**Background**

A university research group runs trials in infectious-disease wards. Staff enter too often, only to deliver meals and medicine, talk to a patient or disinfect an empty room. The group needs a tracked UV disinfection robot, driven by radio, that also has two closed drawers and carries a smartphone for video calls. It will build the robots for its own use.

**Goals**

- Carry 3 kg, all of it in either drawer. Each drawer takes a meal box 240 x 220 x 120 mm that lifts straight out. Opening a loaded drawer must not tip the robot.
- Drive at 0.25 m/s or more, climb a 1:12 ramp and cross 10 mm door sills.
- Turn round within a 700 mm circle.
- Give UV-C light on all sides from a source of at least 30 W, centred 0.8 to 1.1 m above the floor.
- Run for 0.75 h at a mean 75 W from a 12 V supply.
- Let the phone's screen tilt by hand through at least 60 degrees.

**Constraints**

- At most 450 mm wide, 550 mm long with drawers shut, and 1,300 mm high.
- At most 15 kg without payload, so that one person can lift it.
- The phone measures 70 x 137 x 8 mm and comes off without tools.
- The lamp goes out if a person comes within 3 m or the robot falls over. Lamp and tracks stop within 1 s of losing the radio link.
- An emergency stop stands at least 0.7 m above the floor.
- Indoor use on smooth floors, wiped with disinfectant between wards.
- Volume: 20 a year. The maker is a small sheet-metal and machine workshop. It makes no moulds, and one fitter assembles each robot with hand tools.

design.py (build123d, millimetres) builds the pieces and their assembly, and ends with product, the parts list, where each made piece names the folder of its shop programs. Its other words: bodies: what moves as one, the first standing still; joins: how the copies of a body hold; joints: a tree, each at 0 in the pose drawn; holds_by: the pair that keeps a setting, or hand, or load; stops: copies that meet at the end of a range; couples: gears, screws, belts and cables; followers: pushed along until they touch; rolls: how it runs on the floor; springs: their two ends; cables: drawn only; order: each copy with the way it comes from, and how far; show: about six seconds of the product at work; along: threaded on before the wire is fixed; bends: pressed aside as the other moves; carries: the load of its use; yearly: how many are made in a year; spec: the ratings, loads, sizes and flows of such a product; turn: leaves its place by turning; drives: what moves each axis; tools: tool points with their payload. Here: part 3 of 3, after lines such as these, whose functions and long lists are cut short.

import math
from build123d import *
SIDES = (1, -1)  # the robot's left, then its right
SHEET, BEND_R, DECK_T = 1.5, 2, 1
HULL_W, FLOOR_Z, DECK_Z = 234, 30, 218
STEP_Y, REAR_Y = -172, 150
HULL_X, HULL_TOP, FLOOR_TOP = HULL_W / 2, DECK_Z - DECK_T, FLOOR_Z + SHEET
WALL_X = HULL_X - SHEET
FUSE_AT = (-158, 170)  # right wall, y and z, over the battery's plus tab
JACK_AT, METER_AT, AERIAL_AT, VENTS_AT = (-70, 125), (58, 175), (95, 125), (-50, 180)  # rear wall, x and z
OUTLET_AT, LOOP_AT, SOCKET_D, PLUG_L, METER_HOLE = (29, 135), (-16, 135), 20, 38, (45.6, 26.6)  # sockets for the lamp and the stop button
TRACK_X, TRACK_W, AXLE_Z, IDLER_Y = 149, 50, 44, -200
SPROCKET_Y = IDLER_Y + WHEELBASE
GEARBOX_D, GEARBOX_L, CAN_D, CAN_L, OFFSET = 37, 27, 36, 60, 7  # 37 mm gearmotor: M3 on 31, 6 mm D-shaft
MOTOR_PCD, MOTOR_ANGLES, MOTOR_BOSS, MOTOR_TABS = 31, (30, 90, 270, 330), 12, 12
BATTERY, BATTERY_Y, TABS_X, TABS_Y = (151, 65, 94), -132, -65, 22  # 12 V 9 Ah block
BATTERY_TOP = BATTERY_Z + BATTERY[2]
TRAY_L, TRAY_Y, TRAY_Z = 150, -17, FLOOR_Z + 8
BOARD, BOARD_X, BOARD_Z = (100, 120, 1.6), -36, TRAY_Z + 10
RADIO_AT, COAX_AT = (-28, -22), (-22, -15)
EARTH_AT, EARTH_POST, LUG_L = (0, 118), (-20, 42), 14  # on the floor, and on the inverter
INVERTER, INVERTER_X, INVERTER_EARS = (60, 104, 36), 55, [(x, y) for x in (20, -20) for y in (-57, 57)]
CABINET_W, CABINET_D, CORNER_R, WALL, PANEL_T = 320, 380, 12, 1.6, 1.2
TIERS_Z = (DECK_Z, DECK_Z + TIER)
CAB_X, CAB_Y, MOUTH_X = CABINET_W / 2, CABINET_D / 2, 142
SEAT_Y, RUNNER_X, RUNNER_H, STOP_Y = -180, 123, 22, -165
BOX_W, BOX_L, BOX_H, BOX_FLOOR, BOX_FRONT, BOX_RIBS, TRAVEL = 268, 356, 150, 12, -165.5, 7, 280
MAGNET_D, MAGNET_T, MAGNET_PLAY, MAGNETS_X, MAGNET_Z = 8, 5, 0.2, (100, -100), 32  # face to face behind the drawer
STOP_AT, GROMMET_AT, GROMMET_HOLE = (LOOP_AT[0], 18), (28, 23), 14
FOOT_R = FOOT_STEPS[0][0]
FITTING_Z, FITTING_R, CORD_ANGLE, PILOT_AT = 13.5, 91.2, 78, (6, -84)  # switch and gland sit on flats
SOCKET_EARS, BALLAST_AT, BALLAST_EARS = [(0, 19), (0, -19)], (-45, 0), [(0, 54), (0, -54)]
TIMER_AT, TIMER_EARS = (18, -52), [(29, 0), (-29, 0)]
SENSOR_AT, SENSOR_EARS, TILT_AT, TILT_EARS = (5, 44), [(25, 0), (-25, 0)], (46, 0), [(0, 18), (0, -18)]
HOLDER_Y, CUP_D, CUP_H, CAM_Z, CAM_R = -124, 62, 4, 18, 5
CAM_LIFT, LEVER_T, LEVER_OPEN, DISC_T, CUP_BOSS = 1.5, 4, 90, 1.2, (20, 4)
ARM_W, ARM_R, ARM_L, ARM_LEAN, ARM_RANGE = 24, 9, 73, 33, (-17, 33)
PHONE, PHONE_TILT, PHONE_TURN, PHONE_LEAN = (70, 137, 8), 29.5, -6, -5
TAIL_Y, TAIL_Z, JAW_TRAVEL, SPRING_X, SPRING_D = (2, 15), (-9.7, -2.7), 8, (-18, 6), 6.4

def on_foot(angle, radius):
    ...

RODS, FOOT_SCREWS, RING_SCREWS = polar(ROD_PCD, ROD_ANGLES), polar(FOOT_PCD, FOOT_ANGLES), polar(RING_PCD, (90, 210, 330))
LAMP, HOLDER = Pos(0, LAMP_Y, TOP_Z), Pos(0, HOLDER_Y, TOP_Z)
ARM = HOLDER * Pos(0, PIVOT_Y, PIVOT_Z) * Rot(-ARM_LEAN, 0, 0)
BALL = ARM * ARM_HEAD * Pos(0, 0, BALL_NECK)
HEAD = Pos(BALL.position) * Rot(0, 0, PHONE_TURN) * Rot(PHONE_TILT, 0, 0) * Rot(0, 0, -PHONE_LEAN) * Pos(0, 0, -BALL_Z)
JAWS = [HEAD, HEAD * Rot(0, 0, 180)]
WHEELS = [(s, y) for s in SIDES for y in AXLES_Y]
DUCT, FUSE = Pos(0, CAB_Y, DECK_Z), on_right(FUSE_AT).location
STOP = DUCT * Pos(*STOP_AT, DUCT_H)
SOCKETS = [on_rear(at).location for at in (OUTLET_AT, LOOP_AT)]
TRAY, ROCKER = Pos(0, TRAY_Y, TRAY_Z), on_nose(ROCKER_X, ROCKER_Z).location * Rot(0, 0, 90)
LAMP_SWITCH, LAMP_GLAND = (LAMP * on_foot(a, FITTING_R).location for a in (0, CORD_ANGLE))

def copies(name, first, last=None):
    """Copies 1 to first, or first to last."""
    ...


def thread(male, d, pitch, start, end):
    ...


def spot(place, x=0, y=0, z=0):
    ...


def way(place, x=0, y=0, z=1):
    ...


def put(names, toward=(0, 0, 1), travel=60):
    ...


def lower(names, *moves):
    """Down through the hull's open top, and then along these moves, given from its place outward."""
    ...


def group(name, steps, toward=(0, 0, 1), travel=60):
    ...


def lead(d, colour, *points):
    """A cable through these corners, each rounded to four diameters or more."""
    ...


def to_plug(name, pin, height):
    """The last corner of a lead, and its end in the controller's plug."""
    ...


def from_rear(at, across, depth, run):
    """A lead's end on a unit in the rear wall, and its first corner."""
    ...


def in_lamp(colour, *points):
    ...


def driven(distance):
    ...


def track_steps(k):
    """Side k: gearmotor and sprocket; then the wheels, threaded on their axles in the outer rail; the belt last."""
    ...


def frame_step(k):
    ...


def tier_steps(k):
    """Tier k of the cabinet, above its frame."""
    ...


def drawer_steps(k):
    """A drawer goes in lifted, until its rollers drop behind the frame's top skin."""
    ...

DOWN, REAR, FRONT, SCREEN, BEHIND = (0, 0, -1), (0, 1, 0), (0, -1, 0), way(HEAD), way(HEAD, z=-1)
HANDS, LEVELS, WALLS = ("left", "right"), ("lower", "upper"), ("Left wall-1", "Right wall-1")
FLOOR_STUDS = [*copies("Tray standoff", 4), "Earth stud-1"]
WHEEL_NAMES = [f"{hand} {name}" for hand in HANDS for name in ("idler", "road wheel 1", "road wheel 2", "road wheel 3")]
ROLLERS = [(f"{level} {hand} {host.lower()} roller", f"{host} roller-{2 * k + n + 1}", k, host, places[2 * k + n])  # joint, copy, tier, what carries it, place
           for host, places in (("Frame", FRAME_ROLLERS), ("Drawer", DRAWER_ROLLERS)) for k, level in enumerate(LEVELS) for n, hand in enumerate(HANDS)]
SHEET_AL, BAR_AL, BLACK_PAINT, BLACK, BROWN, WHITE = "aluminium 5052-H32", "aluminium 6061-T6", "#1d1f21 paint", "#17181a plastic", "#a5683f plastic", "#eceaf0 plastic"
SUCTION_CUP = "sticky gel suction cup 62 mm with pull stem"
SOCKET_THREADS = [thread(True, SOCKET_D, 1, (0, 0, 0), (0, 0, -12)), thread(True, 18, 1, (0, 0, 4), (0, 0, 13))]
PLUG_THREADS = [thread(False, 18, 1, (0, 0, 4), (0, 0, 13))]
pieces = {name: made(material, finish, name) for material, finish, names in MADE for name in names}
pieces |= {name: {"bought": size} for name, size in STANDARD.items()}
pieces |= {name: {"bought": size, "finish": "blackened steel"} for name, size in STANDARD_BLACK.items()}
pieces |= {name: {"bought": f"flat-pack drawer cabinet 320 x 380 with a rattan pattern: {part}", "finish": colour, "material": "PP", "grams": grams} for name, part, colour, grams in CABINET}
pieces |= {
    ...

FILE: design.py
    "Aerial": {"bought": "2.4 GHz stub antenna on an SMA bulkhead", "finish": BLACK, "material": "ABS", "grams": 9, "threads": [thread(True, 6.35, 0.706, (0, 0, 0), (0, 0, -9))]},
    "Aerial nut": {"bought": "SMA nut 1/4-36", "finish": "brass", "material": "brass", "grams": 0.4, "threads": [thread(False, 6.35, 0.706, (0, 0, 0), (0, 0, 2))]},
    "Frame washer": {"bought": "wide washer 5.3 x 15 x 1.2 (ISO 7093)", "finish": "zinc steel", "material": "steel", "grams": 1.5},
    "Lamp outlet": {"bought": "touch-proof panel socket M20, 3 poles, 250 V 10 A", "finish": BLACK, "material": "PA6 V0", "grams": 12, "threads": SOCKET_THREADS},
    "Lamp plug": {"bought": "screw-lock cable plug with cord grip, 3 poles, 250 V 10 A", "finish": BLACK, "material": "PA6 V0", "grams": 15, "threads": PLUG_THREADS},
    "Stop socket": {"bought": "touch-proof panel socket M20, 2 poles, 20 A", "finish": BLACK, "material": "PA6 V0", "grams": 12, "threads": SOCKET_THREADS},
    "Stop plug": {"bought": "screw-lock cable plug with cord grip, 2 poles, 20 A", "finish": BLACK, "material": "PA6 V0", "grams": 15, "threads": PLUG_THREADS},
    "Socket nut": {"bought": "panel nut M20 x 1", "finish": BLACK, "material": "PA6", "grams": 1, "threads": [thread(False, SOCKET_D, 1, (0, 0, 0), (0, 0, 4))]},
    "Grommet": {"bought": "rubber grommet for a 14 hole, bore 10", "finish": "black rubber", "material": "rubber EPDM", "grams": 1},
    "Cover rivet": {"bought": "nylon push rivet for a 4 hole, grip 3, head 8", "finish": WHITE, "material": "PA6", "grams": 0.3},
    "Lamp socket": {"bought": "lamp holder 2G11, 250 V 2 A", "finish": "white plastic", "material": "PBT-GF30 V0", "grams": 16},
    "Ballast": {"bought": "electronic ballast 230 V for one 38 W tube", "finish": "white plastic", "material": "PC V0", "grams": 60},
    "Timer": {"bought": "delay and run timer relay module with warning buzzer, 230 V 2 A", "finish": "grey plastic", "material": "PC V0", "grams": 25},
    "Presence sensor": {"bought": "microwave presence switch 230 V 2 A, opens within 5 m of a person", "finish": "white plastic", "material": "PC V0", "grams": 20},
    "Tip-over switch": {"bought": "tip-over switch 250 V 10 A, opens at 45 degrees", "finish": BLACK, "material": "PA6 V0", "grams": 10},
    "UV lamp tube": {"bought": "UV-C germicidal lamp 2G11, 38 W, 386 mm", "finish": "#c9fbff plastic", "material": "quartz glass", "grams": 100},
    "Suction cup": {"bought": SUCTION_CUP, "finish": "#8fa3ad rubber", "material": "TPU", "grams": 11},
    "Suction stem": {"bought": SUCTION_CUP, "finish": BLACK, "material": "acetal (POM)", "grams": 1},
    "Smartphone": {"bought": "smartphone 5 inch with its own battery", "finish": "#2b3550 plastic", "material": "PC", "grams": 130},
}

# Supply: battery 12 V 9 Ah, 15 A fuse 40 mm from its tab, plug J1; 6 A in use, 10 A with both tracks at their rated torque and the lamp on.
#   12 V switched: plug J9, socket and twin lead to the stop button and back, then main relay K1; the rocker closes its coil (J2, PTC F1 0.2 A).
#     The button cuts battery and charger alike; once it is released, tracks and lamp stay off until they are commanded again.
#   Track motors, 0.9 ohm, 2.8 A rated: two bridges of four transistors, with dead time in each gate's lead, chopped at 5.2 A by U5 and U6; plugs J4 and J5, 1 mm2 leads.
#     U1 reads each motor's current, and stops a track that stays over 2.8 A for two seconds.
#   Lamp, 4 A: relay K2, fuse F3 7 A, plug J3, inverter, outlet; 230 V 0.2 A by the cord to the lamp's switch, tip-over switch, presence sensor, timer, ballast and socket.
#   Earth: the inverter's case is bonded to the hull's stud; the lamp is double insulated.
#   Behind PTC F2, 0.5 A: the voltmeter (J6) and converter U4, 3.3 V 0.3 A, for the Wi-Fi module U1, whose coax runs to the aerial.
#   Charging, 14.4 V 1.5 A: socket, J7, PTC F4 2 A, fuse, battery, with the stop button pressed or not; Q14 and Q24 hold both bridges off meanwhile.
TAB_Z, MOTOR_END = BATTERY_TOP + 6, WALL_X - GEARBOX_L - CAN_L - 6
INVERTER_TOP, EARTH_TOP = TRAY_Z + SHEET + INVERTER[2], (INVERTER_X + EARTH_POST[0], TRAY_Y + EARTH_POST[1])
CORD_END, CORD_BEND = spot(on_foot(CORD_ANGLE, FOOT_R - 20).location), spot(LAMP_GLAND, z=47)
SENSOR_FACE, TIMER_FACE, TILT_FACE = SENSOR_AT[1] - 11, TIMER_AT[1] + 13, TILT_AT[1] + 13
cables = [
    lead(3, "red", (TABS_X, BATTERY_Y - TABS_Y, TAB_Z), (TABS_X, BATTERY_Y - TABS_Y, FUSE_AT[1]), spot(FUSE, 4, 0, -38)),
    lead(3, "red", spot(FUSE, -4, 0, -38), spot(FUSE, -4, 0, -75), *to_plug("battery", 2, FUSE_AT[1])),
    lead(3, "black", (TABS_X, BATTERY_Y + TABS_Y, TAB_Z), (TABS_X, BATTERY_Y + TABS_Y, TAB_Z + 24), *to_plug("battery", 1, TAB_Z + 24)),
    *[lead(3, "red", *from_rear(LOOP_AT, across, 20, 60), *to_plug("stop", pin, LOOP_AT[1])) for pin, across in ((1, -4), (2, 4))],
    *[lead(3, "black", spot(SOCKETS[1], s * 1.6, 0, PLUG_L), spot(SOCKETS[1], s * 1.6, 0, CAB_Y + STOP_AT[1] - REAR_Y), spot(STOP, s * 1.6, 0, -100),
           spot(STOP, s * 6, 0, -60), spot(STOP, s * 6, 0, -38)) for s in SIDES],
    *[lead(1.4, colour, *from_rear(JACK_AT, across, 13, 50), *to_plug("charger", pin, 105)) for pin, across, colour in ((1, -1.5, "red"), (2, 1.5, "black"))],
    *[lead(1.4, colour, *from_rear(METER_AT, across, 24, 50), *to_plug("meter", pin, 150 + 3 * pin)) for pin, across, colour in ((1, -3, "red"), (2, 3, "black"))],
    *[lead(1.4, "orange", spot(ROCKER, x, 0, -17), spot(ROCKER, x, 0, -40), *to_plug("rocker", pin, 141 + 3 * pin)) for pin, x in ((1, -3.5), (2, 3.5))],
    *[lead(2.4, colour, (INVERTER_X + x, TRAY_Y - 42, INVERTER_TOP + 6), (INVERTER_X + x, TRAY_Y - 42, height), *to_plug("inverter", pin, height))
      for pin, x, height, colour in ((1, 10, 104, "red"), (2, -10, 98, "black"))],
    *[lead(2.2, colour, (s * MOTOR_END, SPROCKET_Y + y, AXLE_Z + OFFSET), (s * (MOTOR_END - 14), SPROCKET_Y + y, AXLE_Z + OFFSET), (s * (MOTOR_END - 14), SPROCKET_Y + y, height),
           *to_plug(f"{hand} motor", pin, height)) for s, hand in zip(SIDES, HANDS) for pin, y, height, colour in ((1, -MOTOR_TABS, 80, "yellow"), (2, MOTOR_TABS, 86, "white"))],
    lead(2.4, "green", (*EARTH_TOP, INVERTER_TOP + 6), (*EARTH_TOP, 100), (EARTH_TOP[0], EARTH_AT[1], 100), (EARTH_TOP[0], EARTH_AT[1], FLOOR_TOP + 2), (EARTH_AT[0] + LUG_L, EARTH_AT[1], FLOOR_TOP + 2)),
    lead(1.2, "black", *from_rear(AERIAL_AT, 0, 9, 40), (BOARD_X + COAX_AT[0], TRAY_Y + COAX_AT[1], 88), (BOARD_X + COAX_AT[0], TRAY_Y + COAX_AT[1], BOARD_Z + BOARD[2])),
    lead(6, "black", (INVERTER_X, TRAY_Y + 25, INVERTER_TOP + 18), (INVERTER_X, TRAY_Y + 25, OUTLET_AT[1]), *from_rear(OUTLET_AT, 0, 14, 60)[::-1]),
    lead(6, "black", spot(SOCKETS[0], z=PLUG_L), spot(SOCKETS[0], z=CORD_BEND[1] - REAR_Y), CORD_BEND, spot(LAMP, *CORD_END)),
    in_lamp("brown", CORD_END, (52, 56, FITTING_Z), (62, 3.5, FITTING_Z), (FITTING_R - 17, 3.5, FITTING_Z)),
    in_lamp("brown", (FITTING_R - 17, -3.5, FITTING_Z), (TILT_AT[0] + 9, -3.5, FITTING_Z)),
    in_lamp("brown", (40, TILT_FACE, FITTING_Z), (40, 24, FITTING_Z), (20, 24, FITTING_Z), (20, SENSOR_FACE, FITTING_Z)),
    in_lamp("blue", CORD_END, (CORD_END[0], SENSOR_AT[1] + 11, 10)),
    *[in_lamp(colour, (x, SENSOR_FACE, z), (x, 26, z), (side, 26, z), (side, TIMER_FACE, z)) for x, side, z, colour in ((12, 29, 18, "brown"), (8, 33, 9, "blue"))],
    *[in_lamp(colour, (x, TIMER_FACE, z), (x, -28, z), (BALLAST_AT[0] + 14, -28, z)) for x, z, colour in ((-4, 10, "brown"), (2, 15, "blue"))],
    *[in_lamp("white", (BALLAST_AT[0] + 14, y, 9), (-25, y, 9)) for y in (-9, -3, 3, 9)],
    *[in_lamp(colour, (PILOT_AT[0] + x, TIMER_AT[1] - 13, 10), (PILOT_AT[0] + x, PILOT_AT[1], 10), (PILOT_AT[0] + x, PILOT_AT[1], 20)) for x, colour in ((1.2, "red"), (-1.2, "black"))],
]

product = {
    "name": "Tracked UV disinfection robot",
    "yearly": 20,
    "pieces": pieces,
    "bodies": {
        "hull": ["Floor pan-1"],
        **{f"{hand} sprocket": [f"{name}-{k + 1}" for name in ("Gearmotor shaft", "Hub", "Sprocket", "Sprocket rim", "Collar", "Collar screw")]
           + [f"Bearing inner ring-{17 + k}", f"Hub bearing inner ring-{k + 1}", *copies("Sprocket screw", 4 * k + 1, 4 * k + 4)] for k, hand in enumerate(HANDS)},
        **{name: [f"Road wheel-{k + 1}", *copies("Bearing outer ring", 2 * k + 1, 2 * k + 2)] for k, name in enumerate(WHEEL_NAMES)},
        **{f"{level} drawer": [f"{name}-{k + 1}" for name in ("Drawer box", "Drawer front", "Front cover")] + copies("Cover rivet", 4 * k + 17, 4 * k + 20) + copies("Tapping screw", 6 * k + 1, 6 * k + 6) + copies("Magnet", 2 * k + 5, 2 * k + 6)
           for k, level in enumerate(LEVELS)},
        **{name: [copy] for name, copy, *_ in ROLLERS},
        "suction stem": ["Suction stem-1", "Cam pin-1"],
        "suction lever": ["Suction lever-1"],
        "holder arm": ["Holder arm-1", "Insert M5-1", "Ball stud-1"],
        "holder head": ["Ball socket-1", "Ball ring-1", "Phone cradle-1", "Smartphone-1", *copies("Ring screw", 3), *copies("Tapping screw", 23, 26), *copies("Jaw spring", 2)],
        **{f"{hand} jaw": [f"Jaw-{k + 1}"] for k, hand in enumerate(HANDS)},
    },
    "joins": [
        *[[wall, name, "weld"] for wall in WALLS for name in ("Floor pan-1", "Nose-1")], ["Nose-1", "Floor pan-1", "weld"],  # TIG corner seams
        ["Nameplate-1", "Nose-1", "glue"], ["Main switch-1", "Nose-1", "snap"], ["Voltmeter-1", "Floor pan-1", "snap"],
        *[[name, WALLS[k // 2], "press"] for k, name in enumerate(copies("Clinch nut M5", 4))],
        *[[name, "Floor pan-1", "press"] for name in FLOOR_STUDS],
        *[[name, WALLS[k // 3], "press"] for k, name in enumerate(copies("Clinch nut M8", 6))],
        *[[f"Cam stud-{2 * k + n + 1}", f"{rail} rail-{k + 1}", "press"] for k in (0, 1) for n, rail in enumerate(("Inner", "Outer"))],
        *[[f"Hub bearing inner ring-{n}", f"Hub-{n}", "press"] for n in (1, 2)],
        *[[f"Bearing outer ring-{16 + n}", f"Bearing housing-{n}", "press"] for n in (1, 2)],
        *[[name, "Battery-1", "press"] for name in copies("Terminal boot", 2)], ["Grommet-1", "Cord duct-1", "snap"],
        *[[name, "Tray-1", "press"] for name in copies("Board standoff", 4) + copies("Clinch nut M3", 4)],
        *[[f"Bearing outer ring-{k + 1}", f"Road wheel-{k // 2 + 1}", "press"] for k in range(16)],
        *[[f"Battery pad-{k + 1}", name, "glue"] for k, name in enumerate(("Battery cradle-1", "Battery cradle-1", "Battery strap-1"))],
        *[[name, "Battery cradle-1" if k < 4 else "Battery strap-1", "glue"] for k, name in enumerate(copies("Battery buffer", 6))],
        *[[f"Side panel-{k + 1}", name, "snap"] for k in range(4) for name in ("Frame-1", "Frame-2", "Lid-1")[k // 2:k // 2 + 2]],
        *[[f"Magnet-{k + 1}", name, "snap"] for k, name in enumerate(name for name in copies("Frame", 2) + copies("Drawer box", 2) for _ in MAGNETS_X)],
        *[[name, "Lamp foot-1", "press"] for name in copies("Insert M4", 4)], ["Insert M5-1", "Holder arm-1", "press"],  # knurled and heat-set
        *[[name, "Lamp foot-1", "glue"] for name in copies("Guard rod", 4)],  # epoxy
        ["Lamp switch-1", "Lamp foot-1", "snap"], ["Pilot light-1", "Lamp foot-1", "glue"],
        *[[f"Cover rivet-{k + 1}", f"Side panel-{k // 4 + 1}" if k < 16 else f"Drawer front-{k // 4 - 3}", "snap"] for k in range(24)],  # the covers' edges are sealed with butyl
        ["Cam pin-1", "Suction stem-1", "press"], ["Disc stud-1", "Mounting disc-1", "press"],  # its head is sealed with lacquer
        ["Suction cup-1", "Mounting disc-1", "glue"],  # its gel rim sticks to the disc, and peels off
    ],
    "joints": [
        *[{"name": f"{hand} sprocket", "type": "hinge", "on": "hull", "moves": f"{hand} sprocket", "at": [s * TRACK_X, SPROCKET_Y, AXLE_Z], "axis": [1, 0, 0]} for s, hand in zip(SIDES, HANDS)],
        *[{"name": name, "type": "hinge", "on": "hull", "moves": name, "at": [s * TRACK_X, y, AXLE_Z], "axis": [1, 0, 0]} for name, (s, y) in zip(WHEEL_NAMES, WHEELS)],
        *[{"name": f"{level} drawer", "type": "slide", "on": "hull", "moves": f"{level} drawer", "at": [0, SEAT_Y, z + RUNNER_H], "axis": FRONT, "range": [0, TRAVEL]}
          for level, z in zip(LEVELS, TIERS_Z)],  # magnets keep a drawer shut; 20 open, it lifts out of its rails
        *[{"name": name, "type": "hinge", "on": "hull" if host == "Frame" else f"{LEVELS[k]} drawer", "moves": name, "at": spot(place), "axis": [1, 0, 0]} for name, _, k, host, place in ROLLERS],
        {"name": "suction stem", "type": "slide", "on": "hull", "moves": "suction stem", "at": spot(HOLDER, z=CAM_Z), "axis": [0, 0, 1], "range": [-CAM_LIFT, 0]},
        {"name": "suction lever", "type": "hinge", "on": "suction stem", "moves": "suction lever", "at": spot(HOLDER, z=CAM_Z), "axis": [-1, 0, 0], "range": [0, LEVER_OPEN],
         "holds_by": ["Suction lever-1", "Holder base-1"]},
        {"name": "holder arm", "type": "hinge", "on": "hull", "moves": "holder arm", "at": spot(ARM), "axis": [1, 0, 0], "range": ARM_RANGE, "holds_by": ["Holder base-1", "Holder arm-1"]},
        {"name": "holder ball", "type": "ball", "on": "holder arm", "moves": "holder head", "at": spot(BALL), "axis": SCREEN,
         "range": {"tilt": [-20, 20], "lean": [-20, 20], "turn": [-90, 90]}, "holds_by": ["Ball ring-1", "Ball stud-1"]},
        *[{"name": f"{hand} jaw", "type": "slide", "on": "holder head", "moves": f"{hand} jaw", "at": spot(place, PHONE[0] / 2, sum(TAIL_Y) / 2, sum(TAIL_Z) / 2),
           "axis": way(place, 1, 0, 0), "range": [0, JAW_TRAVEL]} for hand, place in zip(HANDS, JAWS)],  # without the phone each closes 6 further
    ],
    "stops": [
        *[{"joint": f"{level} drawer", "at": at, "between": [name, f"Frame-{k + 1}"]} for k, level in enumerate(LEVELS) for at, name in ((0, f"Drawer front-{k + 1}"), (TRAVEL, f"Drawer box-{k + 1}"))],
        *[{"joint": "suction lever", "at": at, "between": ["Suction lever-1", "Holder base-1"]} for at in (0, LEVER_OPEN)],
        *[{"joint": "holder arm", "at": at, "between": ["Holder arm-1", "Holder base-1"]} for at in ARM_RANGE],
        *[{"joint": f"{hand} jaw", "at": at, "between": [f"Jaw-{k + 1}", name]} for k, hand in enumerate(HANDS) for at, name in ((0, "Smartphone-1"), (JAW_TRAVEL, "Phone cradle-1"))],
    ],
    "springs": [{"copy": f"Jaw spring-{k + 1}", "from": [f"{hand} jaw", spot(JAWS[k], SPRING_X[0], sum(TAIL_Y) / 2, sum(TAIL_Z) / 2)],
                 "to": ["holder head", spot(JAWS[k], SPRING_X[1], sum(TAIL_Y) / 2, sum(TAIL_Z) / 2)]} for k, hand in enumerate(HANDS)],

    "couples": [{"follows": name, "drive": f"{HANDS[k // 4]} sprocket", "between": [f"Road wheel-{k + 1}", f"Sprocket-{k // 4 + 1}"], "belt": f"Track-{k // 4 + 1}"} for k, name in enumerate(WHEEL_NAMES)],
    "followers": [{"joint": "suction stem", "between": ["Suction lever-1", "Holder base-1"], "toward": -1}],  # the cup's own spring and its vacuum pull the stem down
    "bends": [["Suction cup-1", "Suction stem-1"]],
    "rolls": {"along": FRONT, "wheels": []},
    "drives": [{"joint": f"{hand} sprocket", "by": [f"Gearmotor-{k + 1}", f"Gearmotor shaft-{k + 1}"], "rated": 2, "peak": 4, "speed": 480} for k, hand in enumerate(HANDS)],
    "tools": [{"on": "Drawer box-1", "at": [0, 0, DECK_Z + RUNNER_H + BOX_FLOOR + PANEL_T], "payload_kg": 3}],
    "carries": [{"on": [name], "newtons": 30} for name in copies("Drawer box", 2)],  # either drawer may take the whole payload
    "cables": cables,
    "order": [
        put("Floor pan-1"),
        *[step for k, wall in enumerate(WALLS) for step in group(f"{HANDS[k]} wall", [
            put(wall), put(copies("Clinch nut M5", 2 * k + 1, 2 * k + 2), DOWN), put(copies("Clinch nut M8", 3 * k + 1, 3 * k + 3), (-SIDES[k], 0, 0))], (SIDES[k], 0, 0))],
        put("Nose-1", FRONT), put(FLOOR_STUDS, DOWN, 15), put("Earth lug-1", travel=200), put("Earth nut-1", travel=200),
        *track_steps(0), *track_steps(1),
        put("Main switch-1", way(ROCKER)), put(["Lamp outlet-1", "Stop socket-1", "Charging socket-1", "Voltmeter-1", "Aerial-1"], REAR),
        lower([*copies("Socket nut", 2), "Charging socket nut-1", "Aerial nut-1"], (0, -45, 0), (-8, 0, 0)),
        *group("tray", [put("Tray-1"), put(copies("Board standoff", 4) + copies("Clinch nut M3", 4), DOWN)], travel=200), put(copies("Tray screw", 4), travel=200),
        put(["Controller-1", "Inverter-1"], travel=200), put(copies("Screw M3x6", 8), travel=200),
        put("Battery cradle-1", travel=200), put(copies("Battery pad", 2) + copies("Battery buffer", 4), travel=200), put("Battery-1", travel=200),
        *group("strap", [put("Battery strap-1"), put(["Battery pad-3", *copies("Battery buffer", 5, 6)], DOWN, 110)], travel=200),
        put(copies("Battery screw", 2), DOWN, 15), put(copies("Lock nut M4", 2), travel=200),
        put(copies("Terminal boot", 2), travel=200), put("Fuse holder-1", (-1, 0, 0)), lower("Fuse holder nut-1", (45, 0, 0)),
        put("Deck-1"), frame_step(0), put(copies("Frame washer", 4)), put(copies("Frame screw", 4)),
        *tier_steps(0), frame_step(1), *tier_steps(1),
        *group("top", [
            put("Lamp foot-1"), put(copies("Insert M4", 4), DOWN), put("Pilot light-1", DOWN),
            put("Lamp switch-1", way(LAMP_SWITCH)), put("Cable gland-1", way(LAMP_GLAND)),
            {"put": ["Gland nut-1"], "path": [way(LAMP_GLAND, z=-12), (0, 0, -40)]}, put(["Lamp socket-1", "Ballast-1", "Timer-1", "Presence sensor-1", "Tip-over switch-1"], DOWN),
            put(copies("Tapping screw", 13, 22), DOWN), put("Foot cover-1", DOWN), put("Lid cover-1", DOWN), put("Lid-1", DOWN), put(copies("Washer M4", 7, 10), DOWN), put(copies("Lamp screw", 4), DOWN),
            *group("disc", [put("Mounting disc-1"), put("Disc stud-1")]), put("Disc washer-1", DOWN), put("Disc nut-1", DOWN),
            put(copies("Guard rod", 4)), put("UV lamp tube-1", travel=400),
            put("Tube cushion-1"), put("Lamp cap-1"), *[put(f"Cap set screw-{k + 1}", (x, y, 0), 15) for k, (x, y) in enumerate(RODS[::2])]]),
        *group("duct", [put("Cord duct-1"), put(["Stop button-1", "Grommet-1"]), put("Stop button nut-1", DOWN)], REAR), put(copies("Duct screw", 6), REAR),
        *[put(names, FRONT, 15) for names in (copies("Washer M4", 6), copies("Lock nut M4", 3, 8))], put(["Lamp plug-1", "Stop plug-1"], REAR),
        *drawer_steps(0), *drawer_steps(1),
        *group("holder base", [put(["Suction cup-1", "Suction stem-1"]), put("Holder base-1"), put("Suction lever-1"), put("Cam pin-1", (1, 0, 0))]),
        *group("holder arm", [
            put("Phone cradle-1"), put(copies("Jaw", 2), BEHIND), put(copies("Jaw spring", 2), BEHIND), put("Ball socket-1", BEHIND), put(copies("Tapping screw", 23, 26), BEHIND),
            put("Ball stud-1", BEHIND), put("Ball ring-1", BEHIND), put(copies("Ring screw", 3), BEHIND),
            *group("arm", [put("Holder arm-1"), put("Insert M5-1", way(BALL))], way(BALL, z=-1))], way(ARM), 40),
        put("Pivot screw-1", (-1, 0, 0)), put("Knurled nut-1", (1, 0, 0)), put("Smartphone-1", way(HEAD, 0, 1, 0), 95), put("Nameplate-1", way(ROCKER)),
    ],
    "show": [
        {"move": driven(500), "seconds": 1.8},
        {"move": {"upper drawer": TRAVEL, "holder ball.tilt": 10}, "seconds": 1},
        {"move": {"upper drawer": 0, "lower drawer": TRAVEL, "holder arm": 15}, "seconds": 1},
        {"move": {"lower drawer": 0, "holder arm": 0, "holder ball.tilt": 0}, "seconds": 0.8},
        {"light": True, "seconds": 0.4},
        {"move": driven(0), "seconds": 1.8},
    ],
    "spec": {"grams": 13400, "volts": 12, "watts": 75, "run_hours": 0.75},
}
